Hand-over after my visit to a furniture retailer

Their customers live in small flats, write letters and do accounts at home, and don't want a desk on show. They want a spinet desk: a small writing desk that passes for a side table when shut. The manner is that of the 1920s, with a dark finish. It is a premium piece, but a repeatable one: 100 a year.

What they need:
- Shut, it fits an alcove 1,050 mm wide and 550 mm deep, handles included, and is no higher than 950 mm. It stands against a wall, so opening it may take no room behind.
- People use it with ordinary chairs. That puts the writing surface 700 to 780 mm above the floor, with at least 570 mm clear for the knees.
- An A3 sheet (420 × 297 mm) lies flat on the writing surface, clear of everything. An unfinished letter can stay there when the desk is shut.
- At least four compartments each take C6 envelopes (114 × 162 mm) lying flat, 3 kg of post in all.
- A4 paper lies flat and 100 mm ink bottles stand upright in storage that opens without clearing the writing surface.
- The shut top carries 500 N. A writer leans on the front edge of the writing surface with 200 N. It sags 5 mm at most, and the desk doesn't tip, even with all its storage open and empty.
- It gets dragged: allow 200 N sideways at one foot. Two people lift it by its top, so 30 kg at most.
- No moving part needs more than 25 N by hand. Storage jerked open with 100 N must not fall out.
- It lives in heated rooms, at 40 to 60% humidity over the year.

---

**A writing place inside a side table**

Three demands pull against each other: a shallow case, an A3 sheet lying clear, and pigeonholes behind it. I try a fixed writing surface first. Back 18 mm, pigeonholes 190, sheet 297 and a closing front of 18 make a case 523 deep. With 14 of overhang behind and 25 of knob in front that is 562, over the 550 allowed, and the writer's arms still have no rest. So the surface has to slide. A board 396 deep, drawn out 180, shows 386 mm in front of the pigeonholes, and the case stays 432 deep.

The top must open above it. A lid hinged at the rear edge would lean on the wall. I split the top at half its depth instead: the front 229 mm folds back and lies upside down on the rear half. It never passes the rear edge, and the top itself is its stop.

That leaves a 96 mm high gap at the front. A fixed front would block the board, so a flap hangs from the lid and folds flat under it. Let down, the flap stands 2 mm in front of the board. On its way down its foot passes the board's edge with 11 mm to spare.

Pedestals down to the floor would suit a desk, but two boxes 640 high in 18 mm panel weigh about 17 kg. The desk would come to about 40 kg, against 30 allowed. Four legs it is, under a case 186 high.

**Heights and widths**

From the floor up: legs 640, centre drawer and its play 75, rail 15, board 18. The writing surface is then at 748 and the knees have 640. The pigeonhole floor lies 133 above the case's underside. C6 envelopes lie flat, so one row of holes 53 high does, and the top comes to 844, under the 950 allowed. Four holes are 118 wide, with a 58 mm one for pens. A DL envelope also goes in, 30 mm proud of the lipping.

The centre bay is 554 wide. The board's pulls stand 460 apart, so A3 fits between them. Could A4 go in the end drawers? They would need openings of about 234, and the case would be 1,102 wide. So A4 goes in the wide centre drawer, 523 × 378 inside, and the end openings are 128 wide for tall things, with 120 mm of height. The case is 890 wide and the top 914.

**Moving parts**

Shut, lid and flap pull down with about 13 N × 0.115 m + 4.6 N × 0.208 m = 2.45 N m. Four bought torque hinges of 0.5 N m brake this, so lifting takes (2.45 + 2.0)/0.229 = 19 N at the edge, and the lid still closes by itself. A pair of the same hinges holds the flap, whose weight gives only about 0.2 N m, at any angle. The pins stand 0.4 mm outside the lid's faces so that nothing binds when folded.

The board slides between maple guides, with 1 mm of play in height. Two blocks under it meet the centre rail at 180 mm. The pigeonhole lipping hangs to 2 to 3 mm above the board: sheets pass under it when the board goes in, and pens don't.

The side drawers run on the pedestal floors. The centre drawer has no rail below, which would cost drawer height or knee room. It hangs on maple runners in grooves in its 15 mm sides, and the fingers hook behind its front, which reaches about 16 mm below the drawer's bottom. A wide drawer skews, so a centre guide runs in a notch in its back. Each drawer stops after 265.5 mm, when a turn button on its back meets a rail. Turned flat, the button lets the drawer out.

**Wood that moves, and a frame that must not**

Top, lid and flap are solid mahogany, with the grain along the desk, so the lid's end gaps of 1.5 mm stay put. The top is glued to the front rails only. From there to the rear screws is 254 mm. Built at about 50% humidity, the wood gains or loses up to 2% moisture, so it moves 254 × 0.0024 × 2 = 1.2 mm either way, and the 4 mm screws stand in 7 mm holes, with 1.5 all round. Ends, partitions, back, shelf and board are veneered plywood, which can be glued across its whole width. Mahogany stiles and lippings cover the edges in view.

Legs are where such a desk loosens. 200 N at a foot, 640 below the case, gives 128 N m. In a 39.9 mm round tenon that is 128,000/6,240 = 21 MPa, against about 78 at which mahogany breaks. The tenon goes through a 28 mm plywood floor that is tongued into end and partition along its length. The shop's lathe takes 500 mm, so each leg is two turnings, joined at the 40 mm neck by a 60 mm spigot.

**Making 100 a year**

That volume pays for router programs and drilling jigs, not for special tooling. Panels, rails and drawer parts are routed, so inside corners keep a cutter's radius. Guides, runners and lippings are sawn from planed strip with one section. Legs and knobs are turned in mahogany, the board pulls in brass. The bead moulding is cut with a ball cutter and mitred. Drawers have mahogany fronts, lock-jointed to maple sides and backs, and plywood bottoms. The steel bar behind the case is sawn from 25 × 10 flat stock, drilled and blackened. Hinges, screws, dowels, wave washers and wire straps are bought. Show faces are varnished, with a dark stain on the case and legs; running faces are waxed after gluing, so that glue meets bare wood.

Ends and partitions are built up with their stiles, guides and runners first. The centre rail joins the partitions, then come floors, top rails and ends. Pigeonholes, top, centre guide, back, mouldings and legs follow. After finishing, the steel bar and the wall strap are screwed to the back. The board goes in from the front and gets its stops from below. Then the drawers go in with their buttons flat, and last the lid with its flap.

**Check against the brief**

- Size shut: met, 914 × 471 over the knobs × 847 over the hinge knuckles. Nothing swings out behind.
- Writing height and knees: met, 748 and 640.
- A3 sheet, and a letter left inside: met, 460 × 386 clear; paper slides under the lipping.
- Envelopes: met, four holes 118 × 53 × 172. With 30 N at its middle the lipping alone sees 30 × 529/4/1,452 = 2.7 MPa.
- A4 and ink bottles: met, 523 × 378 in the centre drawer and 120 mm of height in the end ones.
- 500 N on top: met. At the middle of the lid, 500 × 554/4 over 229 × 18²/6 is 5.6 MPa, against mahogany's 78.
- Sag under 200 N: to be tested. The board overhangs the rail by 162 and its tail is held 234 behind. Play gives 162/234 = 0.7 mm, and I estimate 2 more from board and rail bending, so about 3 of the 5.
- Tipping: not shown yet for a desk in light timber. Without a steel bar I estimate 267 N at the board's edge with the drawers shut. With all three out and empty it would be 206 N, and about 185 if the timber is light. So a 1.5 kg steel bar, 770 × 25 × 10, is screwed to the outside of the back, under the top's overhang: it adds 1.5 × 9.81 × 0.41/0.187 = 32 N at the board's edge, which makes 217 in light timber, so near to 200, on estimated weights, that the lightest desk has to be tried; if it tips, the bar must be heavier. A hand on the front of the open centre drawer tips that desk sooner, at about 140 N, or 119 without the bar. So a wire strap ties the case to the wall. Even 500 N on the drawer would pull it with (500 − 140) × 0.29/0.41 = 255 N, which is 255/(4 × 14) = 4.6 MPa under its screw in the back. Its lower eye is screwed to the wall about 595 above the floor, where a hand reaches it below the case. The wall's screw and plug come in the box, with a note that tells the buyer to fit the strap; they aren't in the model, and a hollow wall needs a plug of its own. With the strap left off, a hand on the drawer still tips the lightest desk at that 140 N. This stays open: the retailer has to be asked whether a desk that relies on its strap will do. The strap has to be unscrewed from the wall before the desk is dragged.
- Dragging: the leg stands it, with 21 MPa in its tenon; the glued joints in its neck and in the floor are to be tested.
- Mass: 27.2 kg estimated, 1.5 of it the steel bar, to be weighed. Lifting then puts about 33 N on each of eight top screws.
- Hand force: lid 19 N and flap 13 N by working; board and drawers to be tested. Waxed, I expect the centre drawer to run when pushed at a corner; dry, it can jam, so the note in the box must also ask for fresh wax.
- 100 N jerk: 10 MPa in the button if it all lands on the tip; the shock is to be tested.
- Humidity: met for the top by the working above; drawer fit to be tested over a season.
- Price: not costed.

Two more trade-offs. The legs are glued in, so the desk ships at full size. And the hinges hold the lid only from about 45° up. Two of them would hold it only when it is nearly upright: let go near the bottom, it would close with about 6 N at its edge, and from higher up it could fall on fingers. So it has four: braked with 2.0 N m, it closes with (2.45 − 2.0)/0.229 = 2 N. How hard it lands from half open is to be tested.

design.py (build123d, millimetres) builds the pieces and their assembly, and ends with product, the parts list, where each made piece names the folder of its shop programs.

FILE: design.py
"""Spinet desk: a folding lid and flap, a writing board, three drawers and four turned legs."""
from collections import namedtuple
from math import asin, atan, degrees
from build123d import *

# Top, lid and flap: solid mahogany, with the grain along the desk. The glue lines between the boards of top and lid are left out
WIDTH, DEPTH, HEIGHT, TOP_T, EDGE_R = 914, 460, 844, 18, 3
LID_W, SEAM = 572, 1.5
CORNER_R = 2  # inside corners keep the cutter's radius
FLAP_T = 16
FLAP_H = 94

# Friction butt hinges, 32 x 32, with fixed pins. A pair holds the flap at any angle (its weight gives 0.24 N m), and four brake the lid
HINGE_L, LEAF_W, LEAF_T, KNUCKLE_R, PIN_D = 32, 16, 1.5, 2.5, 3
HINGE_NM = 0.5  # the torque of each
LEAF_HOLES = [(-10, 9), (10, 9)]
LID_HINGES, FLAP_HINGES = (-200, -70, 70, 200), (-215, 215)
SEAT_L, HINGE_GAP = HINGE_L + 2 * CORNER_R, 2 * (KNUCKLE_R - LEAF_T)
PROUD = 0.4  # the pins lie this far outside the lid's faces, so that nothing binds when it is folded
LID_SWING = 180 + 2 * degrees(atan(PROUD / (DEPTH / 2 - EDGE_R)))
FLAP_FOLD, FLAP_SWING = -degrees(asin(PROUD / (FLAP_H - EDGE_R))), 90 + degrees(asin(PROUD / FLAP_T))

# Case: half widths, half depths, and heights over its underside
CASE_Z, CASE_X, CASE_Y = 640, 445, 216
CASE_H = HEIGHT - TOP_T - CASE_Z
PLY, LIP = 18, 6  # panels are mahogany-faced plywood; stiles and lippings cover their edges, and are sanded flush
BAY_X, PARTITION_T, STILE_D = 277, 22, 18
END_X, PANEL_Y = CASE_X - PLY, CASE_Y - STILE_D
UPRIGHT_XS = (-END_X - PLY / 2, -BAY_X - PARTITION_T / 2, BAY_X + PARTITION_T / 2, END_X + PLY / 2)
SILL, LINTEL, WELL_W = 28, 163, END_X - BAY_X - PARTITION_T  # a side drawer's opening
WELL_X = END_X - WELL_W / 2
DECK, RAIL_T = 90, 15  # the centre rail's top and thickness
FLAP_Y = FLAP_T - CASE_Y  # the flap's hinge line: let down, it is flush with the case
PLAY, GLUE = 0.5, 0.2  # beside what slides and at the ends of what is housed; across a glued groove

# Joinery inside the case
RAIL_D, GROOVE, TENON_T, TENON_R = 124, 8, 12, 5
TENON_L, GUIDE_Y, FLOOR_Y = GROOVE - PLAY, CASE_Y - RAIL_D, CASE_Y - LIP
GUIDE_L, GUIDE_W, HANGER_L, HANGER_W = 180, 20, 2 * (PANEL_Y - PLAY), 14
FLOOR_Z, KICKER_Z, HANGER_Z = SILL - TENON_T / 2, LINTEL + TENON_T / 2, 46  # middles of the grooves
LOWER_Z, UPPER_Z = DECK - TENON_T / 2, DECK + PLY + 2 * PLAY + TENON_T / 2
BACK_L = 2 * END_X - 3  # it lies between the rear stiles, with room for the scatter of the partitions' thickness
DOWEL_D, DOWEL_L, DOWEL_IN = 8, 30, 12  # DOWEL_IN: its length in the face of a board
DOWEL_HOLE, SHORT_HOLE, LONG_HOLE = DOWEL_D + 0.1, DOWEL_IN + 0.5, DOWEL_L - DOWEL_IN + 0.5
DOWEL_ZS, RAIL_Z = (66, 140), DECK - RAIL_T / 2

# The top is glued to the front rails. Its screws stand in wide holes, so that it can swell toward the rear
RAIL_SCREWS, FLOAT_D, SINK_D, SINK_DEPTH = [(-42, -70), (42, -70)], 7, 16, 6
TOP_SCREWS = [(s * WELL_X + x, end * (GUIDE_Y - y)) for end in (-1, 1) for s in (-1, 1) for x, y in RAIL_SCREWS]

# Against tipping: a steel bar on the outside of the back, under the top's overhang, and a wire strap to the wall
BAR_L, BAR_H, BAR_T, BAR_Z, BAR_XS = 770, 25, 10, 170, (-360, -120, 120, 360)
STRAP_L, STRAP_T, STRAP_Z, EYE_D = 90, 2, 45, 14

# Writing board, measured from its front edge
BOARD_W, BOARD_Y, BOARD_Z = 2 * (BAY_X - 2 * PLAY), FLAP_Y + 2, DECK + PLAY + PLY / 2
BOARD_D = PANEL_Y - BOARD_Y
PULLS, PULL_H = [(-236, 15), (236, 15)], 11
PULL_THREAD, PULL_SCREW_L, PULL_SINK = 3, 20, 12  # an ISO 10642 M3 screw, sunk clear of the rail
PULL_SEAT = (PULL_SINK - 2.24 * PULL_THREAD) / 2
BOARD_STROKE, STOP_XS, STOP_L, STOP_W, STOP_T, STOP_SCREWS = 180, (-200, 200), 70, 24, 12, (-11, 11)
STOP_Y = BOARD_STROKE + STOP_L / 2 - GUIDE_Y - BOARD_Y
STOP_HOLES = [(x, STOP_Y + y) for x in STOP_XS for y in STOP_SCREWS]

# Pigeonholes: four take a DL or C6 envelope flat, and the middle one pens
SHELF_D, SHELF_T, DADO, THIN = 172, 12, 4, 6
SHELF_Z = UPPER_Z + TENON_T / 2 + SHELF_T
APRON_D, APRON_H, APRON_L = 18, 22, 2 * (BAY_X + GROOVE - GUIDE_W - PLAY)  # the shelf's lipping reaches down between the guides, and keeps pens on the board
DIVIDER_XS, DIVIDER_H, SCOOP = (-156, -32, 32, 156), CASE_H - SHELF_Z + DADO - 2 * PLAY, 10

# Drawers, of planed solid wood: width and height of the front; start, height and wall of the box; place of the turn button
Drawer = namedtuple("Drawer", "w h low box wall button")
SIDE = Drawer(WELL_W - 2 * PLAY, LINTEL - SILL - 2 * PLAY, 0, 133, 9, 0)  # the box has room to swell
CENTRE = Drawer(2 * (BAY_X - PLAY), DECK - RAIL_T - 2 * PLAY, 8, 66, 15, 60)  # the fingers hook behind its deeper front
FRONT_T, BACK_T, LOCK, BOTTOM_Z = 3 * THIN, 2 * THIN, 4.5, 11  # lock joints at the corners
TONGUE, BOTTOM_GROOVE = LOCK - PLAY, THIN + PLAY
SIDE_L = CASE_Y + PANEL_Y - THIN  # pushed home, the sides meet the case's back
LOCK_X = SIDE_L / 2 - 1.5 * THIN
HANG_Z, HANG_W, HANG_DEPTH = HANGER_Z - CENTRE.low, TENON_T + 2 * PLAY, HANGER_W - GROOVE  # grooves for the centre drawer's runners
STEER_L, STEER_H, NOTCH_H, NOTCH_R = PANEL_Y + GUIDE_Y - 2 * PLAY, 24, 11, 3  # a centre guide steers its back by a notch
BUTTON_L, BUTTON_W, BUTTON_T, BUTTON_TIP, BUTTON_DROP = 52, 20, 6, 27, 15  # turn buttons inside the backs
CHANNEL_W, CHANNEL_H = 44, 12  # they pass under the rear top rails
WAVE_D, WAVE_T, WAVE_BORE = 7, 0.5, 3.2  # a DIN 137 M3 wave washer behind each button keeps it stiff and its screw tight
INSIDE_Y = PANEL_Y - THIN - BACK_T
DRAWER_STROKE = INSIDE_Y - WAVE_T - BUTTON_T + GUIDE_Y

# Bead-and-reel moulding
MOULD_H, MOULD_T, BEAD_R, CORE_R, REEL_W, VALLEY_R, PITCH = 14, 2.5, 5, 2.5, 3, 1.25, 15.5
MOULD_OUT = MOULD_T + BEAD_R

# Turned work. A core is (diameter, height, corner radius) points; a bead is (diameter, height, thickness)
LEG_X, LEG_Y, QUIRK_R = 398, 180, 2.5
NECK_Z, NECK_D, SPIGOT_L = 475, 40, 60  # the lathe takes 500 mm, so the neck runs on into the shaft as a spigot
SPIGOT_D, LEG_TENON = NECK_D - 0.1, SILL - PLAY  # a tenon of the same size is glued through the pedestal's floor
HEAD_CORE = [(NECK_D, NECK_Z, 0), (NECK_D, 584, 0), (56, 584, 0), (56, CASE_Z, 0)]
HEAD_BEADS = [(50, NECK_Z, 9), (57, 499, 8), (66, 516, 38), (47, 548, 12), (70, 583, 34), (64, 603, 9), (70, 632, 30)]
SHAFT_CORE = [(27, 0, 2), (33, 70, 0), (29, 110, 0), (50, 390, 600), (71, NECK_Z, 11)]
SHAFT_BEADS = [(38, 69, 8), (62, 88, 34), (39, 110, 10)]
KNOB_CORE, KNOB_BEADS = [(20, 0, 0), (20, 3, 1.5), (13, 4, 0), (13, 16, 0), (9, 25, 3)], [(26, 16, 14)]
PULL_CORE, PULL_BEADS, PULL_QUIRK = [(10, 0, 0), (10, 1.5, 0.5), (7, 2, 0), (7, PULL_H, 0)], [(12, PULL_H - 2.5, 5)], 1.6

# Wood screws as (diameter, length), and the pilot hole for each diameter
EDGE_SCREW, FACE_SCREW, BUTTON_SCREW, STOP_SCREW, KNOB_SCREW, TOP_SCREW = (3, 20), (3, 12), (3, 16), (3.5, 25), (4, 35), (4, 30)
BAR_SCREW, STRAP_SCREW = (4, 25), (4, 16)
PILOT = {3: 2.1, 3.5: 2.5, 4: 2.8}

MID, LOW, HIGH = Align.CENTER, Align.MIN, Align.MAX
UP, DOWN, PANEL = (MID, MID, LOW), (MID, MID, HIGH), (MID, LOW, HIGH)
X, Y, Z = Vector(1, 0, 0), Vector(0, 1, 0), Vector(0, 0, 1)

# Sets of holes (places, direction, diameter, depth, diameter of the countersink)
Holes = namedtuple("Holes", "places along d depth sink", defaults=[0])
LID_LEAF, FLAP_LEAF = ([(x + a, b) for x in xs for a, b in LEAF_HOLES] for xs in (LID_HINGES, FLAP_HINGES))
TOP_FIXINGS = Holes(TOP_SCREWS, Z, PILOT[4], 14)
TOP_PILOTS = Holes([(x, KNUCKLE_R, TOP_T + PROUD - z) for x, z in LID_LEAF], Y, PILOT[3], 20)
LID_EDGE_PILOTS = Holes([(x, -KNUCKLE_R, TOP_T + PROUD - z) for x, z in LID_LEAF], -Y, PILOT[3], 20)
LID_FACE_PILOTS = Holes([(x, FLAP_Y - y, KNUCKLE_R - PROUD) for x, y in FLAP_LEAF], Z, PILOT[3], 11.5)
FLAP_PILOTS = Holes([(x, KNUCKLE_R, -z) for x, z in FLAP_LEAF], Y, PILOT[3], 20)
BACK_SOCKETS = Holes([(x, z) for x in UPRIGHT_XS[1:3] for z in DOWEL_ZS] + [(0, RAIL_Z)], -Z, DOWEL_HOLE, SHORT_HOLE)
BACK_PILOTS = Holes([(x, BAR_Z, -PLY) for x in BAR_XS] + [(0, STRAP_Z, -PLY)], Z, PILOT[4], 16)
BAR_BORES = Holes([(x, 0) for x in BAR_XS], -Z, 4.5, BAR_T, 8)
STRAP_BORES = [Holes([(0, 0, STRAP_T)], -Z, 4.5, STRAP_T, 8), Holes([(0, -STRAP_L, STRAP_T)], -Z, 5.5, STRAP_T)]
STILE_SOCKETS = Holes([(0, 0, z) for z in DOWEL_ZS], -Y, DOWEL_HOLE, SHORT_HOLE)
RAIL_SOCKET = Holes([(0, 0, RAIL_T / 2)], -Y, DOWEL_HOLE, SHORT_HOLE)
RAIL_WELLS, RAIL_BORES = Holes(RAIL_SCREWS, Z, SINK_D, SINK_DEPTH), Holes(RAIL_SCREWS, Z, FLOAT_D, CASE_H - LINTEL)
STEER_SOCKETS = [Holes([(0, s * STEER_L / 2, RAIL_Z - DECK)], -s * Y, DOWEL_HOLE, LONG_HOLE) for s in (-1, 1)]
BOARD_HOLES, BOARD_PILOTS = Holes(PULLS, Z, 3.4, PLY, PULL_SINK), Holes(STOP_HOLES, Z, PILOT[3.5], 14)
STOP_BORES = Holes([(0, y, -STOP_T) for y in STOP_SCREWS], Z, 3.8, STOP_T, 7)
BUTTON_BORE = Holes([(0, 0, BUTTON_T)], -Z, 3.3, BUTTON_T, 6)
KNOB_BORE, KNOB_PILOT = Holes([(0, SIDE.h / 2)], -Z, 4.5, FRONT_T, 8), Holes([(0, 0)], Z, PILOT[4], 18)
PULL_TAPPING = Holes([(0, 0)], Z, PULL_THREAD, 8)
FLOOR_MORTISES = Holes([(LEG_X - WELL_X, y, SILL) for y in (-LEG_Y, LEG_Y)], -Z, NECK_D, SILL, NECK_D + 2)
MORTISE = Holes([(0, 0, NECK_Z)], -Z, NECK_D, SPIGOT_L + 1, NECK_D + 2)


def edge_sockets(t):
    return [Holes([(s * PANEL_Y, z, -t / 2) for z in DOWEL_ZS], -s * X, DOWEL_HOLE, LONG_HOLE) for s in (-1, 1)]


def button_pilot(drawer):
    return Holes([(drawer.button, drawer.box - BUTTON_DROP)], -Z, PILOT[3], BACK_T)


def drill(*sets):
    """Holes in the piece that is being built."""
    for holes in sets:
        with Locations(*[Plane(p, z_dir=holes.along) for p in holes.places]):
            Cylinder(holes.d / 2, holes.depth, align=UP, mode=Mode.SUBTRACT)
            if holes.sink:
                Cone(holes.sink / 2, 0, holes.sink / 2, align=UP, mode=Mode.SUBTRACT)


def recess(places, length, width, depth, align=DOWN):
    """Grooves and rebates in the piece that is being built."""
    with Locations(*places):
        Box(length, width, depth, align=align, mode=Mode.SUBTRACT)


def hinge_seats(xs):
    with BuildSketch() as seats:
        with Locations(*[(x, 0) for x in xs]):
            RectangleRounded(SEAT_L, 2 * KNUCKLE_R, CORNER_R)
    return seats.sketch


def make_slab():
    with BuildPart() as slab:
        Box(WIDTH, DEPTH, TOP_T, align=UP)
        fillet(slab.edges(), EDGE_R)
    return slab.part


def make_top():
    with BuildPart() as top:
        add(make_slab())
        with BuildSketch():
            with Locations((0, HINGE_GAP / 2)):
                RectangleRounded(LID_W + 2 * SEAM, DEPTH, CORNER_R, align=(MID, HIGH))
            add(hinge_seats(LID_HINGES))
        extrude(amount=TOP_T, mode=Mode.SUBTRACT)
        drill(TOP_FIXINGS, TOP_PILOTS)
    return top.part


def make_lid():
    with BuildPart() as lid:
        add(make_slab())
        with BuildSketch():
            with Locations((0, -HINGE_GAP / 2)):
                RectangleRounded(LID_W, DEPTH, CORNER_R, align=(MID, HIGH))
            add(hinge_seats(LID_HINGES), mode=Mode.SUBTRACT)
        extrude(amount=TOP_T, mode=Mode.INTERSECT)
        with BuildSketch():  # seats of the flap's hinges
            with Locations(*[(x, FLAP_Y + KNUCKLE_R + PLAY) for x in FLAP_HINGES]):
                RectangleRounded(SEAT_L, LEAF_W + KNUCKLE_R + 2 * PLAY, CORNER_R, align=(MID, HIGH))
        extrude(amount=KNUCKLE_R - PROUD, mode=Mode.SUBTRACT)
        drill(LID_FACE_PILOTS, LID_EDGE_PILOTS)
    return lid.part


def make_flap():
    with BuildPart() as flap:
        with BuildSketch():
            Rectangle(2 * (BAY_X - SEAM), FLAP_H, align=(MID, LOW))
            add(hinge_seats(FLAP_HINGES), mode=Mode.SUBTRACT)
        extrude(amount=-FLAP_T)
        fillet(flap.edges().group_by(Axis.Y)[-1].sort_by(Axis.Z)[-1], EDGE_R)  # a hold for the fingertips
        drill(FLAP_PILOTS)
    return flap.part


def make_end(t=PLY, h=CASE_H):
    """Alike at front and rear, so it serves on either side. Its grooves take the floor, the top rails and a kicker."""
    with BuildPart() as end:
        Box(2 * PANEL_Y, h, t, align=PANEL)
        recess([(0, FLOOR_Z), (0, KICKER_Z)], 2 * PANEL_Y, TENON_T + GLUE, GROOVE)
        drill(*edge_sockets(t))
    return end.part


def make_partition():
    with BuildPart() as partition:
        add(make_end(PARTITION_T, CASE_H - LIP))
        recess([(0, z, -PARTITION_T) for z in (HANGER_Z, LOWER_Z)], 2 * PANEL_Y, TENON_T + GLUE, GROOVE, UP)
        with BuildSketch(Plane.XY.offset(-PARTITION_T)):  # the upper guide's groove is in view, so it is stopped
            with Locations((0, UPPER_Z)):
                RectangleRounded(GUIDE_L + 2 * TENON_R, TENON_T + GLUE, TENON_R)
        extrude(amount=GROOVE, mode=Mode.SUBTRACT)
    return partition.part


def make_back():
    with BuildPart() as back:
        Box(BACK_L, CASE_H, PLY, align=PANEL)
        recess([(0, 0)], BACK_L, 2 * SILL, FLOOR_Y - PANEL_Y)  # a rebate for the floors
        drill(BACK_SOCKETS, BACK_PILOTS)
    return back.part


def make_bar():
    with BuildPart() as bar:
        Box(BAR_L, BAR_H, BAR_T, align=DOWN)
        drill(BAR_BORES)
    return bar.part


def make_strap():
    """Wire rope with an eye pressed on each end. The upper eye is screwed to the back, the lower one to the wall."""
    with BuildPart() as strap:
        with BuildSketch():
            Rectangle(STRAP_T, STRAP_L, align=(MID, HIGH))
            with Locations((0, 0), (0, -STRAP_L)):
                Circle(EYE_D / 2)
        extrude(amount=STRAP_T)
        drill(*STRAP_BORES)
    return strap.part


def make_stile(w):
    with BuildPart() as stile:
        Box(w, STILE_D, CASE_H, align=(MID, HIGH, LOW))
        drill(STILE_SOCKETS)
    return stile.part


def make_rail(length, t, front=True):
    """A bare-faced tenon at each end; a front rail reaches forward between the stiles."""
    with BuildPart() as rail:
        with BuildSketch() as plan:
            Rectangle(length + 2 * TENON_L, RAIL_D - STILE_D - (TENON_R if front else 0), align=(MID, HIGH))
            if front:
                Rectangle(length, RAIL_D, align=(MID, HIGH))
                fillet(plan.vertices().group_by(Axis.Y)[1].sort_by(Axis.X)[1:3], TENON_R)
        extrude(amount=t)
        recess([(s * (length / 2 + TENON_L), 0, t) for s in (-1, 1)], 2 * TENON_L, 2 * RAIL_D, t - TENON_T)
    return rail.part


def make_centre_rail():
    with BuildPart() as rail:
        add(make_rail(2 * BAY_X, RAIL_T))
        drill(RAIL_SOCKET)
    return rail.part


def make_top_rail(front):
    with BuildPart() as rail:
        add(make_rail(WELL_W, CASE_H - LINTEL, front))
        if not front:
            recess([(0, 0)], CHANNEL_W, 2 * RAIL_D, CHANNEL_H, UP)
        drill(RAIL_WELLS, RAIL_BORES)
    return rail.part


def make_floor():
    """It carries two legs and a drawer, and is tongued into end and partition all along. It lies with its underside up."""
    with BuildPart() as floor:
        with BuildSketch() as plan:
            Rectangle(WELL_W + 2 * TENON_L, 2 * (PANEL_Y - TENON_R))
            Rectangle(WELL_W, 2 * FLOOR_Y)
            fillet([v for row in plan.vertices().group_by(Axis.Y)[1:3] for v in row.sort_by(Axis.X)[1:3]], TENON_R)
        extrude(amount=SILL)
        recess([(s * (WELL_W / 2 + TENON_L), 0, SILL) for s in (-1, 1)], 2 * TENON_L, 2 * FLOOR_Y, SILL - TENON_T)
        drill(FLOOR_MORTISES)
    return floor.part


def make_strip(length, w):
    with BuildPart() as strip:
        Box(w, length, TENON_T, align=(LOW, MID, MID))
    return strip.part


def make_centre_guide():
    with BuildPart() as guide:
        Box(GUIDE_W, STEER_L, STEER_H, align=DOWN)
        drill(*STEER_SOCKETS)
    return guide.part


def make_lipping(length, w, rounded=False):
    """It lies on its glued face."""
    with BuildPart() as lipping:
        Box(length, w, LIP, align=UP)
        if rounded:
            fillet(lipping.edges().filter_by(Axis.X).group_by(Axis.Z)[-1], EDGE_R)
    return lipping.part


def make_board():
    """The panel inside its lippings."""
    with BuildPart() as board:
        with Locations((0, LIP)):
            Box(BOARD_W - 2 * LIP, BOARD_D - LIP, PLY, align=(MID, LOW, LOW))
        drill(BOARD_HOLES, BOARD_PILOTS)
    return board.part


def make_stop():
    with BuildPart() as stop:
        Box(STOP_W, STOP_L, STOP_T, align=DOWN)
        drill(STOP_BORES)
    return stop.part


def make_shelf():
    with BuildPart() as shelf:
        Box(2 * (BAY_X - PLAY), SHELF_D, SHELF_T, align=DOWN)
        recess([(x, 0) for x in DIVIDER_XS], THIN + GLUE, SHELF_D, DADO)
    return shelf.part


def make_shelf_lipping():
    """It lies with its underside up; its rebated ends rest on the upper guides."""
    with BuildPart() as lipping:
        Box(2 * (BAY_X - PLAY), APRON_D, APRON_H, align=(MID, LOW, LOW))
        recess([(-BAY_X, 0, APRON_H), (BAY_X, 0, APRON_H)], 2 * BAY_X - APRON_L, 2 * APRON_D, APRON_H - SHELF_T)
    return lipping.part


def make_divider():
    with BuildPart() as divider:
        with BuildSketch():
            with BuildLine():
                low, high = (0, DADO + THIN), (0, DIVIDER_H - THIN)
                Polyline(low, (0, 0), (SHELF_D, 0), (SHELF_D, DIVIDER_H), (0, DIVIDER_H), high)
                SagittaArc(high, low, SCOOP)
            make_face()
        extrude(amount=THIN)
    return divider.part


def make_drawer_front(drawer):
    with BuildPart() as front:
        Box(drawer.w, drawer.h, FRONT_T, align=PANEL)
        ends = (-drawer.w / 2, drawer.w / 2)
        recess([(x, 0, -THIN) for x in ends], 2 * drawer.wall, 2 * drawer.h, THIN)  # slots for the ends of the sides
        recess([(x, 0) for x in ends], 2 * (drawer.wall - TONGUE), 2 * drawer.h, THIN)  # the tongues are cut back
        recess([(0, drawer.low + BOTTOM_Z)], drawer.w, BOTTOM_GROOVE, THIN)
    return front.part


def make_side_front():
    with BuildPart() as front:
        add(make_drawer_front(SIDE))
        drill(KNOB_BORE)
    return front.part


def make_drawer_back(drawer):
    with BuildPart() as back:
        Box(drawer.w - 2 * (drawer.wall - TONGUE), drawer.box, BACK_T, align=PANEL)
        recess([(-drawer.w / 2, 0), (drawer.w / 2, 0)], 2 * drawer.wall, 2 * drawer.box, THIN)
        recess([(0, BOTTOM_Z)], drawer.w, BOTTOM_GROOVE, THIN)
        drill(button_pilot(drawer))
    return back.part


def make_notched_back():
    with BuildPart() as back:
        add(make_drawer_back(CENTRE))
        with BuildSketch():
            with Locations((0, CENTRE.box)):
                RectangleRounded(GUIDE_W + PLAY, 2 * NOTCH_H, NOTCH_R)
        extrude(amount=-BACK_T, mode=Mode.SUBTRACT)
    return back.part

def make_drawer_side(drawer):
    with BuildPart() as side:
        Box(SIDE_L, drawer.box, drawer.wall, align=PANEL)
        recess([(-LOCK_X, 0), (LOCK_X, 0)], THIN + GLUE, 2 * drawer.box, LOCK)
        recess([(0, BOTTOM_Z)], SIDE_L, BOTTOM_GROOVE, LOCK)
    return side.part


def make_hung_side():
    with BuildPart() as side:
        add(make_drawer_side(CENTRE))
        recess([(0, HANG_Z, -CENTRE.wall)], SIDE_L, HANG_W, HANG_DEPTH, UP)
    return side.part


def make_drawer_bottom(drawer):
    with BuildPart() as bottom:
        Box(drawer.w - 2 * (drawer.wall - TONGUE), SIDE_L - 3 * THIN - 2 * PLAY, THIN, align=(MID, LOW, MID))
    return bottom.part


def make_button():
    with BuildPart() as button:
        with BuildSketch():
            with Locations((0, BUTTON_TIP - BUTTON_L / 2)):
                SlotOverall(BUTTON_L, BUTTON_W, rotation=90)
        extrude(amount=BUTTON_T)
        drill(BUTTON_BORE)
    return button.part


def bead_section():
    """Half section of one bead, with half a reel on each side."""
    with BuildSketch() as section:
        Rectangle(PITCH, CORE_R)
        Circle(BEAD_R)
        with Locations((-PITCH / 2, 0), (PITCH / 2, 0)):
            SlotOverall(2 * BEAD_R, REEL_W, rotation=90)
        offset(amount=VALLEY_R)
        offset(amount=-VALLEY_R)
        Rectangle(PITCH, MOULD_H, align=(MID, LOW), mode=Mode.INTERSECT)
    return section.sketch


def bead_places(length, mitred):
    """The beads are centred on a plain length; a mitred one shares its last bead with its neighbour."""
    count = round(length / PITCH) + mitred
    last = length + MOULD_T if mitred else (length + (count - 1) * PITCH) / 2
    return [last - i * PITCH for i in reversed(range(count))]


def make_moulding(length, mitred):
    """It lies on its back from x = 0 to length, where it may be mitred."""
    with BuildPart() as bead:
        revolve(bead_section(), Axis.X, 180)
    with BuildPart() as moulding:
        Box(length + MOULD_OUT, MOULD_H, MOULD_T, align=(LOW, MID, LOW))
        with Locations(*[(x, 0, MOULD_T) for x in bead_places(length, mitred)]):
            add(bead.part)
        with BuildSketch(Plane.XZ):
            Polygon((0, 0), (length, 0), (length + MOULD_H * mitred, MOULD_H), (0, MOULD_H), align=None)
        extrude(amount=MOULD_H, both=True, mode=Mode.INTERSECT)
    return moulding.part

def turning(core, beads, quirk=QUIRK_R):
    """Half section of turned work: beads on a core, with the hollows between them rounded."""
    bottom, top = core[0][1], core[-1][1]
    with BuildSketch() as section:
        with BuildLine():
            FilletPolyline((0, bottom), *[(d / 2, z) for d, z, _ in core], (0, top), radius=[r for *_, r in core])
            Line((0, bottom), (0, top))
        make_face()
        for d, z, t in beads:
            with Locations((0, z)):
                SlotOverall(d, t)
        with Locations((0, bottom)):
            Rectangle(WIDTH, top - bottom, align=(LOW, LOW), mode=Mode.INTERSECT)
        offset(amount=quirk)
        offset(amount=-quirk)
    return section.sketch


def make_turned(section, *holes):
    with BuildPart() as work:
        revolve(Plane.XZ * section)
        drill(*holes)
    return work.part


def make_leg_head():
    with BuildPart() as head:
        add(make_turned(turning(HEAD_CORE, HEAD_BEADS)))
        with Locations((0, 0, NECK_Z)):
            Cylinder(SPIGOT_D / 2, SPIGOT_L, align=DOWN)
        with Locations((0, 0, CASE_Z)):
            Cylinder(SPIGOT_D / 2, LEG_TENON, align=UP)
        chamfer(head.edges().sort_by(Axis.Z)[0], 1)
    return head.part


def make_leg_shaft():
    with BuildPart() as shaft:
        add(make_turned(turning(SHAFT_CORE, SHAFT_BEADS), MORTISE))
        with Locations((0, 0, NECK_Z - MORTISE.depth)):  # the drill's point leaves room for spare glue
            Cone(0, NECK_D / 2, 0.3 * NECK_D, align=DOWN, mode=Mode.SUBTRACT)
    return shaft.part


def make_knob():
    return make_turned(turning(KNOB_CORE, KNOB_BEADS), KNOB_PILOT)


def make_pull():
    return make_turned(turning(PULL_CORE, PULL_BEADS, PULL_QUIRK), PULL_TAPPING)


def make_leaf(knuckles, pin):
    """The pin's axis is x; knuckles are (middle, length). One leaf of a hinge carries the pin."""
    with BuildPart() as leaf:
        with Locations((0, LEAF_W, -KNUCKLE_R)):
            Box(HINGE_L, LEAF_W - KNUCKLE_R - 0.2, LEAF_T, align=(MID, HIGH, LOW))
        for x, length in knuckles:
            with BuildSketch(Plane.YZ.offset(x)):
                Circle(KNUCKLE_R)
                with Locations((0, -KNUCKLE_R)):
                    Rectangle(LEAF_W, LEAF_T, align=(LOW, LOW))
            extrude(amount=length / 2, both=True)
        Cylinder(PIN_D / 2, HINGE_L, rotation=(0, 90, 0), mode=Mode.ADD if pin else Mode.SUBTRACT)
        drill(Holes([(x, y, -HINGE_GAP / 2) for x, y in LEAF_HOLES], -Z, 3.2, LEAF_T, 6))
    return leaf.part


def make_round(d, length, bore=0):
    """Dowels and washers."""
    with BuildPart() as piece:
        Cylinder(d / 2, length, align=UP)
        if bore:
            Hole(bore / 2)
    return piece.part


def make_screw(d, length, wood=True):
    """Countersunk: a wood screw with a point and a slot, or ISO 10642."""
    head, point, tip = (d, 1.2 * d, 0.04 * d) if wood else (1.12 * d, 0.1 * d, 0.4 * d)
    with BuildPart() as screw:
        with BuildSketch(Plane.XZ):
            Polygon((0, 0), (0, -length), (tip, -length), (d / 2, point - length), (d / 2, d / 2 - head), (head, 0), align=None)
        revolve()
        if wood:
            recess([(0, 0)], 2 * d, d / 4, d / 4)
    return screw.part


def make_washer_screw(d, length):
    """A slotted wood screw with a washer head."""
    with BuildPart() as screw:
        with BuildSketch(Plane.XZ):
            Polygon((0, d), (0, -length), (0.04 * d, -length), (d / 2, 1.2 * d - length), (d / 2, 0),
                    (1.5 * d, 0), (1.5 * d, d / 3), (d, d / 3), (0.8 * d, d), align=None)
        revolve()
        recess([(0, 0, d)], 2 * d, d / 4, d / 4)
    return screw.part


if __name__ == "__main__":
    def at(x, y, z, along=X, normal=Z):
        """A place in the case; z is measured from its underside."""
        return Plane((x, y, CASE_Z + z), along, normal).location

    def both_sides(*places):
        """Each place on the left, then the same turned round to the right."""
        return [Rot(0, 0, turn) * place for turn in (0, 180) for place in places]

    def copies(piece, places):
        return [place * piece for place in places]

    def drawer_places(drawer, x, z):
        """Front, two sides, back, bottom and turn button."""
        low, inner = z + drawer.low, drawer.w / 2 - drawer.wall
        return (at(x, FRONT_T - CASE_Y, z, -X, Y), [at(x + s * inner, PANEL_Y - SIDE_L / 2, low, -s * Y, -s * X) for s in (-1, 1)],
                at(x, INSIDE_Y, low, X, -Y), at(x, 2 * THIN + PLAY - CASE_Y, low + BOTTOM_Z - PLAY / 2),
                at(x + drawer.button, INSIDE_Y - WAVE_T, low + drawer.box - BUTTON_DROP, X, -Y))

    SIDES = (-1, 1)
    fronts, sides, backs, bottoms, buttons = zip(*[drawer_places(SIDE, s * WELL_X, SILL + PLAY) for s in SIDES], drawer_places(CENTRE, 0, 0))
    legs = [Pos(s * LEG_X, y) for s in SIDES for y in (-LEG_Y, LEG_Y)]
    board = at(0, BOARD_Y, DECK + PLAY)
    bar, strap = at(0, CASE_Y + BAR_T, BAR_Z, -X, Y), at(0, CASE_Y, STRAP_Z, -X, Y)
    guides = both_sides(at(-END_X - GROOVE, 0, KICKER_Z), at(GROOVE - BAY_X - PARTITION_T, 0, KICKER_Z, -X),
                        *[at(-BAY_X - GROOVE, 0, z) for z in (LOWER_Z, UPPER_Z)])
    dowels = [at(x, s * (PANEL_Y + DOWEL_IN), z, X, -s * Y) for s in SIDES for x in UPRIGHT_XS for z in DOWEL_ZS]
    dowels += [at(0, -GUIDE_Y - DOWEL_IN, RAIL_Z, X, Y), at(0, PANEL_Y + DOWEL_IN, RAIL_Z, X, -Y)]
    leaves = [at(x, 0, CASE_H + TOP_T + PROUD, -X, -Y) for x in LID_HINGES] + [at(x, FLAP_Y, CASE_H - PROUD, X, -Z) for x in FLAP_HINGES]
    mates = [at(x, 0, CASE_H + TOP_T + PROUD, X, Y) for x in LID_HINGES] + [at(x, FLAP_Y, CASE_H - PROUD, -X, -Y) for x in FLAP_HINGES]
    in_leaf = [Pos(x, y, -HINGE_GAP / 2) for x, y in LEAF_HOLES]

    assembly = Compound(children=[
        at(0, 0, CASE_H) * make_top(),  # Top-1
        at(0, 0, CASE_H) * make_lid(),  # Lid-1
        at(0, FLAP_Y, CASE_H - PROUD) * make_flap(),  # Flap-1
        *copies(make_end(), both_sides(at(-END_X, 0, 0, Y, X))),  # End
        *copies(make_partition(), both_sides(at(-BAY_X - PARTITION_T, 0, 0, -Y, -X))),  # Partition
        *copies(make_lipping(2 * PANEL_Y, PARTITION_T), [at(x, 0, CASE_H - LIP, Y) for x in UPRIGHT_XS[1:3]]),  # Partition lipping
        at(0, PANEL_Y, 0, X, -Y) * make_back(),  # Back-1
        bar * make_bar(),  # Steel bar-1
        strap * make_strap(),  # Wall strap-1
        *copies(make_stile(PLY), [at(x, s * PANEL_Y, 0, -s * X) for s in SIDES for x in UPRIGHT_XS[::3]]),  # Outer stile
        *copies(make_stile(PARTITION_T), [at(x, -PANEL_Y, 0) for x in UPRIGHT_XS[1:3]]),  # Inner stile
        at(0, -GUIDE_Y, DECK, -X, -Z) * make_centre_rail(),  # Centre rail-1
        *copies(make_top_rail(True), [at(s * WELL_X, -GUIDE_Y, LINTEL) for s in SIDES]),  # Top rail
        *copies(make_top_rail(False), [at(s * WELL_X, GUIDE_Y, LINTEL, -X) for s in SIDES]),  # Rear top rail
        *copies(make_floor(), both_sides(at(-WELL_X, 0, SILL, -X, -Z))),  # Pedestal floor
        *copies(make_lipping(WELL_W, SILL), [at(s * WELL_X, -FLOOR_Y, SILL / 2, X, -Y) for s in SIDES]),  # Floor lipping
        *copies(make_strip(GUIDE_L, GUIDE_W), guides),  # Guide
        *copies(make_strip(HANGER_L, HANGER_W), both_sides(at(-BAY_X - GROOVE, 0, HANGER_Z))),  # Drawer runner
        at(0, (PANEL_Y - GUIDE_Y) / 2, DECK) * make_centre_guide(),  # Centre guide-1
        at(0, PANEL_Y - SHELF_D / 2, SHELF_Z) * make_shelf(),  # Pigeonhole shelf-1
        at(0, PANEL_Y - SHELF_D, SHELF_Z, X, -Z) * make_shelf_lipping(),  # Shelf lipping-1
        *copies(make_divider(), [at(x - THIN / 2, PANEL_Y - SHELF_D, SHELF_Z - DADO, Y, X) for x in DIVIDER_XS]),  # Divider
        board * make_board(),  # Writing board-1
        at(0, BOARD_Y + LIP, BOARD_Z, X, -Y) * make_lipping(BOARD_W, PLY, rounded=True),  # Board nosing-1
        *copies(make_lipping(BOARD_D - LIP, PLY), [at(s * (BOARD_W / 2 - LIP), (BOARD_Y + LIP + PANEL_Y) / 2, BOARD_Z, Y, s * X) for s in SIDES]),  # Board lipping
        *copies(make_pull(), [board * Pos(x, y, PLY) for x, y in PULLS]),  # Pull
        *copies(make_stop(), [board * Pos(x, STOP_Y) for x in STOP_XS]),  # Board stop
        *copies(make_side_front(), fronts[:2]),  # Drawer front
        *copies(make_drawer_side(SIDE), sides[0] + sides[1]),  # Drawer side
        *copies(make_drawer_back(SIDE), backs[:2]),  # Drawer back
        *copies(make_drawer_bottom(SIDE), bottoms[:2]),  # Drawer bottom
        fronts[2] * make_drawer_front(CENTRE),  # Centre drawer front-1
        *copies(make_hung_side(), sides[2]),  # Centre drawer side
        backs[2] * make_notched_back(),  # Centre drawer back-1
        bottoms[2] * make_drawer_bottom(CENTRE),  # Centre drawer bottom-1
        *copies(make_button(), buttons),  # Turn button
        *copies(make_knob(), [at(s * WELL_X, -CASE_Y, (SILL + LINTEL) / 2, X, -Y) for s in SIDES]),  # Knob
        at(-CENTRE.w / 2, -CASE_Y, MOULD_H / 2, X, -Y) * make_moulding(CENTRE.w, False),  # Centre moulding-1
        *copies(make_moulding(CASE_X - BAY_X, True), [at(s * BAY_X, -CASE_Y, MOULD_H / 2, s * X, -Y) for s in SIDES]),  # Corner moulding
        *copies(make_moulding(2 * CASE_Y, True), [at(s * CASE_X, CASE_Y, MOULD_H / 2, -Y, s * X) for s in SIDES]),  # End moulding
        *copies(make_leg_head(), legs),  # Leg head
        *copies(make_leg_shaft(), legs),  # Leg shaft
        *copies(make_round(WAVE_D, WAVE_T, WAVE_BORE), [button * Pos(0, 0, -WAVE_T) for button in buttons]),  # Wave washer
        *copies(make_round(DOWEL_D, DOWEL_L), dowels),  # Dowel
        *copies(make_leaf([(-11, 10), (11, 10)], pin=True), leaves),  # Hinge leaf
        *copies(make_leaf([(0, 11.8)], pin=False), mates),  # Hinge mate
        *copies(make_washer_screw(*TOP_SCREW), [at(x, y, LINTEL + SINK_DEPTH, X, -Z) for x, y in TOP_SCREWS]),  # Top screw
        *copies(make_screw(*EDGE_SCREW), [leaf * p for leaf in leaves[:4] + mates for p in in_leaf]),  # Hinge screw
        *copies(make_screw(*FACE_SCREW), [leaf * p for leaf in leaves[4:] for p in in_leaf]),  # Short hinge screw
        *copies(make_screw(*BUTTON_SCREW), [button * Pos(0, 0, BUTTON_T) for button in buttons]),  # Button screw
        *copies(make_screw(*STOP_SCREW), [board * Pos(x, y, -STOP_T) * Rot(180, 0, 0) for x, y in STOP_HOLES]),  # Stop screw
        *copies(make_screw(*KNOB_SCREW), [front * Pos(0, SIDE.h / 2) for front in fronts[:2]]),  # Knob screw
        *copies(make_screw(*BAR_SCREW), [bar * Pos(x, 0) for x in BAR_XS]),  # Bar screw
        strap * Pos(0, 0, STRAP_T) * make_screw(*STRAP_SCREW),  # Strap screw-1
        *copies(make_screw(PULL_THREAD, PULL_SCREW_L, False), [board * Pos(x, y, PULL_SEAT) * Rot(180, 0, 0) for x, y in PULLS]),  # Pull screw
    ])

    def n(piece, *numbers):
        """Names of copies."""
        return [f"{piece}-{i}" for i in numbers or [1]]

    def glued(piece, others):
        return [[piece, other, "glue"] for other in others]

    def put(names, way=None, travel=60):
        return {"put": names, "from": way, "travel": travel} if way else {"put": names}

    def swung_open(names):
        """A hinge is opened while its screws are driven."""
        return {"aside": dict.fromkeys(names, [0, 0, 100])}

    def made(material, finish, *names):
        return {name: {"folder": name.lower().replace(" ", "_"), "material": material, "finish": finish} for name in names}

    def wood_screw(size, finish="zinc steel"):
        return {"bought": "WOOD %gx%g" % size, "finish": finish}

    def drawer_steps(front, left, right, back, bottom, i):
        return [put([front]), put([bottom], Y), put([back], Y), put([left], -X), put([right], X),
                *[put(n(piece, i), -Y) for piece in ("Wave washer", "Turn button", "Button screw")]]

    uprights = ["End-1", "Partition-1", "Partition-2", "End-2"]
    before = ["Outer stile-1", "Inner stile-1", "Inner stile-2", "Outer stile-2"]  # what is dowelled to their edges
    behind = ["Outer stile-3", "Back-1", "Back-1", "Outer stile-4"]
    boxes = [[f"Drawer front-{i}", *n("Drawer side", 2 * i - 1, 2 * i), f"Drawer back-{i}", f"Drawer bottom-{i}"] for i in (1, 2)]
    boxes += [["Centre drawer front-1", *n("Centre drawer side", 1, 2), "Centre drawer back-1", "Centre drawer bottom-1"]]
    drawers, catches = ([f"{hand} {what}" for hand in ("left", "right", "centre")] for what in ("drawer", "button"))
    grips = [*[[s * WELL_X, -CASE_Y, CASE_Z + (SILL + LINTEL) / 2] for s in SIDES], [0, -CASE_Y, CASE_Z]]
    dowelled = [pair for pair in zip(before + behind, uprights * 2) for _ in DOWEL_ZS]
    lid = n("Lid") + n("Hinge mate", 1, 2, 3, 4) + n("Hinge leaf", 5, 6) + n("Hinge screw", *range(9, 17)) + n("Short hinge screw", 1, 2, 3, 4)
    flap = n("Flap") + n("Hinge mate", 5, 6) + n("Hinge screw", 17, 18, 19, 20)

    # Glued joints, and what is built aside before it goes into the case
    joins = [join for i, pair in enumerate(dowelled, 1) for join in glued(f"Dowel-{i}", pair)]
    joins += [[*pair, "glue"] for pair in dict.fromkeys(dowelled)] + glued("Top-1", n("Top rail", 1, 2))
    joins += glued("Centre guide-1", n("Dowel", 17, 18)) + glued("Dowel-17", n("Centre rail")) + glued("Dowel-18", n("Back"))
    joins += glued("Centre rail-1", n("Partition", 1, 2) + n("Inner stile", 1, 2)) + glued("Centre moulding-1", n("Centre drawer front"))
    joins += glued("Pigeonhole shelf-1", n("Guide", 4, 8) + n("Back") + n("Shelf lipping") + n("Divider", 1, 2, 3, 4))
    joins += glued("Shelf lipping-1", n("Guide", 4, 8)) + glued("Writing board-1", n("Board nosing") + n("Board lipping", 1, 2))
    joins += [join for i in range(1, 5) for join in glued(f"Leg head-{i}", n("Leg shaft", i) + n("Pedestal floor", (i + 1) // 2))]
    joins += [join for front, left, right, back, bottom in boxes for side in (left, right) for join in glued(side, [front, back, bottom])]
    groups, pedestals = [], []
    for i, out, on_end, on_partition in ((1, -X, (1, 2), (3, 4)), (2, X, (7, 8), (5, 6))):
        strips, frame = n("Guide", *range(4 * i - 3, 4 * i + 1)), n("Outer stile", i) + n("Inner stile", i)
        rails = n("Top rail", i) + n("Rear top rail", i) + n("Pedestal floor", i)
        joins += glued(f"End-{i}", strips[:1] + rails + n("End moulding", i))
        joins += glued(f"Partition-{i}", strips[1:] + rails + n("Drawer runner", i) + n("Partition lipping", i))
        joins += glued(rails[0], frame) + glued("Back-1", rails[1:]) + glued(f"Floor lipping-{i}", rails[2:])
        joins += glued(f"Corner moulding-{i}", frame + n("Floor lipping", i))
        groups += [{"group": f"end {i}", "steps": [put(n("End", i)), put(strips[:1], -out), put(n("Dowel", *on_end), -Y), put(frame[:1], -Y),
                                                   put(n("Dowel", *[k + 8 for k in on_end]), Y), put(n("Outer stile", i + 2), Y)]},
                   {"group": f"partition {i}", "steps": [put(n("Partition", i)), put(n("Partition lipping", i), Z), put(n("Dowel", *on_partition), -Y),
                                                         put(frame[1:], -Y), put(strips[1:2], out), put(strips[2:] + n("Drawer runner", i), -out)]},
                   {"group": drawers[i - 1], "steps": drawer_steps(*boxes[i - 1], i) + [put(n("Knob", i), -Y), put(n("Knob screw", i), Y)]}]
        pedestals += [put(rails, out), put([f"@end {i}"], out)]
    groups += [{"group": f"leg {i}", "steps": [put(n("Leg shaft", i)), put(n("Leg head", i), Z, 80)]} for i in range(1, 5)]
    groups += [
        {"group": "centre drawer", "steps": drawer_steps(*boxes[2], 3) + [put(n("Centre moulding"), -Y)]},
        {"group": "board", "steps": [put(n("Writing board")), put(n("Board lipping", 1), -X), put(n("Board lipping", 2), X), put(n("Board nosing"), -Y),
                                     put(n("Pull", 1, 2), Z), put(n("Pull screw", 1, 2), -Z)]},
        {"group": "pigeonholes", "steps": [put(n("Pigeonhole shelf")), put(n("Shelf lipping"), -Y), put(n("Divider", 1, 2, 3, 4), Z)]},
        {"group": "flap", "steps": [put(n("Flap")), *[put(n("Hinge leaf", i) + n("Hinge mate", i), -Y) for i in (5, 6)],
                                    put(n("Hinge screw", 17, 18, 19, 20), -Y)]},
        {"group": "lid", "steps": [put(n("Lid")), put(["@flap"], -Z), put(n("Short hinge screw", 1, 2, 3, 4), -Z),
                                   *[put(n("Hinge leaf", i) + n("Hinge mate", i), Y) for i in (1, 2, 3, 4)],
                                   put(n("Hinge screw", *range(9, 17)), Y) | swung_open(n("Hinge leaf", 1, 2, 3, 4))]}]
    hinge = {"bought": f"brass-plated torque hinge 32 x 32, {HINGE_NM} N m", "material": "steel", "finish": "brass"}

    product = {
        "name": "Spinet desk",
        "yearly": 100,

        "pieces": {
            **made("mahogany", "mahogany", "Top", "Lid", "Flap", "Rear top rail", "Board nosing", "Board lipping", "Drawer front", "Centre drawer front"),
            **made("plywood", "mahogany", "Writing board"),
            **made("plywood", "rosewood", "End", "Partition", "Back", "Pigeonhole shelf"),
            **made("mahogany", "rosewood", "Outer stile", "Inner stile", "Centre rail", "Top rail", "Partition lipping", "Floor lipping", "Shelf lipping",
                   "Divider", "Centre moulding", "Corner moulding", "End moulding", "Leg head", "Leg shaft", "Knob"),
            **made("maple", "rosewood", "Guide"),
            **made("plywood", "plywood", "Pedestal floor", "Drawer bottom", "Centre drawer bottom"),
            **made("maple", "maple", "Drawer side", "Drawer back", "Centre drawer side", "Centre drawer back",
                   "Drawer runner", "Centre guide", "Board stop", "Turn button"),
            **made("brass C360", "brass", "Pull"),
            **made("steel", "blackened steel", "Steel bar"),
            "Wall strap": {"bought": f"wire strap {STRAP_T} x {STRAP_L}, with two eyes", "material": "steel", "finish": "zinc steel"},
            "Hinge leaf": hinge, "Hinge mate": hinge,
            "Top screw": {"bought": "washer-head wood screw %g x %g" % TOP_SCREW, "material": "steel", "finish": "zinc steel", "threads": [
                {"male": True, "d": TOP_SCREW[0], "pitch": -1.8, "from": [0, 0, 0], "to": [0, 0, -TOP_SCREW[1]]}]},
            "Wave washer": {"bought": "DIN137 M3"},
            "Dowel": {"bought": "beech dowel 8 x 30", "material": "beech", "finish": "beech"},
            "Hinge screw": wood_screw(EDGE_SCREW, "blackened steel"), "Short hinge screw": wood_screw(FACE_SCREW, "blackened steel"),
            "Button screw": wood_screw(BUTTON_SCREW), "Stop screw": wood_screw(STOP_SCREW), "Knob screw": wood_screw(KNOB_SCREW),
            "Bar screw": wood_screw(BAR_SCREW, "blackened steel"), "Strap screw": wood_screw(STRAP_SCREW),
            "Pull screw": {"bought": f"ISO10642 M{PULL_THREAD}x{PULL_SCREW_L}"}},
        "bodies": {
            "case": n("Top"), "lid": lid, "flap": flap,
            "board": n("Writing board") + n("Board nosing") + n("Board lipping", 1, 2) + n("Pull", 1, 2) + n("Pull screw", 1, 2)
            + n("Board stop", 1, 2) + n("Stop screw", 1, 2, 3, 4),
            **{name: boxes[i - 1] + n("Button screw", i) + n("Wave washer", i) + (n("Knob", i) + n("Knob screw", i) if i < 3 else n("Centre moulding"))
               for i, name in enumerate(drawers, 1)},
            **{name: n("Turn button", i) for i, name in enumerate(catches, 1)}},
        "joins": joins,
        "joints": [
            {"name": "lid", "type": "hinge", "on": "case", "moves": "lid", "at": [0, 0, HEIGHT + PROUD], "axis": -X, "range": [0, LID_SWING],
             "holds_by": "hand"},
            {"name": "flap", "type": "hinge", "on": "lid", "moves": "flap", "at": [0, FLAP_Y, HEIGHT - TOP_T - PROUD], "axis": -X, "range": [FLAP_FOLD, FLAP_SWING],
             "after": {"lid": 15}, "holds_by": n("Hinge leaf", 5) + n("Hinge mate", 5)},
            {"name": "board", "type": "slide", "on": "case", "moves": "board", "at": [0, BOARD_Y, CASE_Z + BOARD_Z], "axis": -Y, "range": [0, BOARD_STROKE]},
            *[{"name": name, "type": "slide", "on": "case", "moves": name, "at": grip, "axis": -Y, "range": [0, DRAWER_STROKE]}
              for name, grip in zip(drawers, grips)],  # with its button turned flat, a drawer goes on past this range and comes out
            *[{"name": name, "type": "hinge", "on": drawers[i], "moves": name, "at": buttons[i].position, "axis": Y,
               "holds_by": n("Wave washer", i + 1) + n("Turn button", i + 1)} for i, name in enumerate(catches)]],

        "stops": [{"joint": joint, "at": value, "between": pair} for joint, value, *pair in [
            ("lid", 0, "Lid-1", "Partition lipping-1"), ("lid", LID_SWING, "Lid-1", "Top-1"),
            ("flap", FLAP_FOLD, "Flap-1", "Lid-1"), ("flap", FLAP_SWING, "Flap-1", "Lid-1"),
            ("board", 0, "Writing board-1", "Back-1"), ("board", BOARD_STROKE, "Board stop-1", "Centre rail-1"),
            *[(name, 0, box[1], "Back-1") for name, box in zip(drawers, boxes)],
            *zip(drawers, [DRAWER_STROKE] * 3, n("Turn button", 1, 2, 3), n("Top rail", 1, 2) + n("Centre rail"))]],
        "order": groups + [
            put(["@partition 1"]), put(n("Centre rail"), X), put(["@partition 2"], X), *pedestals, put(n("Floor lipping", 1, 2), -Y),
            put(["@pigeonholes"], Z, 100), put(n("Top"), Z), put(n("Top screw", *range(1, 9)), -Z),
            put(n("Dowel", 17), Y), put(n("Centre guide"), Y), put(n("Dowel", 11, 12, 13, 14, 18), Y), put(n("Back"), Y),
            put(n("Corner moulding", 1, 2), -Y), put(n("End moulding", 1), -X), put(n("End moulding", 2), X),
            *[put([f"@leg {i}"], -Z) for i in range(1, 5)],
            # The case is varnished and its slides are waxed; then the bar and the strap go on, and the moving parts go in
            put(n("Steel bar"), Y), put(n("Bar screw", 1, 2, 3, 4), Y), put(n("Wall strap"), Y), put(n("Strap screw"), Y),
            put(["@board"], -Y, DEPTH), put(n("Board stop", 1, 2), -Z), put(n("Stop screw", 1, 2, 3, 4), -Z),
            *[put([f"@{name}"], -Y, DEPTH) for name in drawers],  # each with its button turned flat
            put(["@lid"], Z, 100), put(n("Hinge screw", *range(1, 9)), -Y) | swung_open(lid + flap)],
        "show": [
            {"move": {"lid": 180}, "seconds": 1.3}, {"move": {"board": BOARD_STROKE}, "seconds": 0.8},
            {"move": {"left drawer": 220, "right drawer": 220, "centre drawer": 260}, "seconds": 1},
            {"move": {"board": 0, **dict.fromkeys(drawers, 0)}, "seconds": 1},
            {"move": {"flap": 90}, "seconds": 0.6}, {"move": {"lid": 0}, "seconds": 1.3}],
        "carries": [{"on": n("Top") + n("Lid"), "newtons": 500}, {"on": n("Writing board"), "newtons": 200}],
        "spec": {"size": [WIDTH, DEPTH / 2 + CASE_Y + KNOB_CORE[-1][1], HEIGHT + PROUD + KNUCKLE_R],  # over knobs and knuckles
                 "loads": [{"on": "End-1", "newtons": 100, "way": X}]},  # a shove from the side
    }
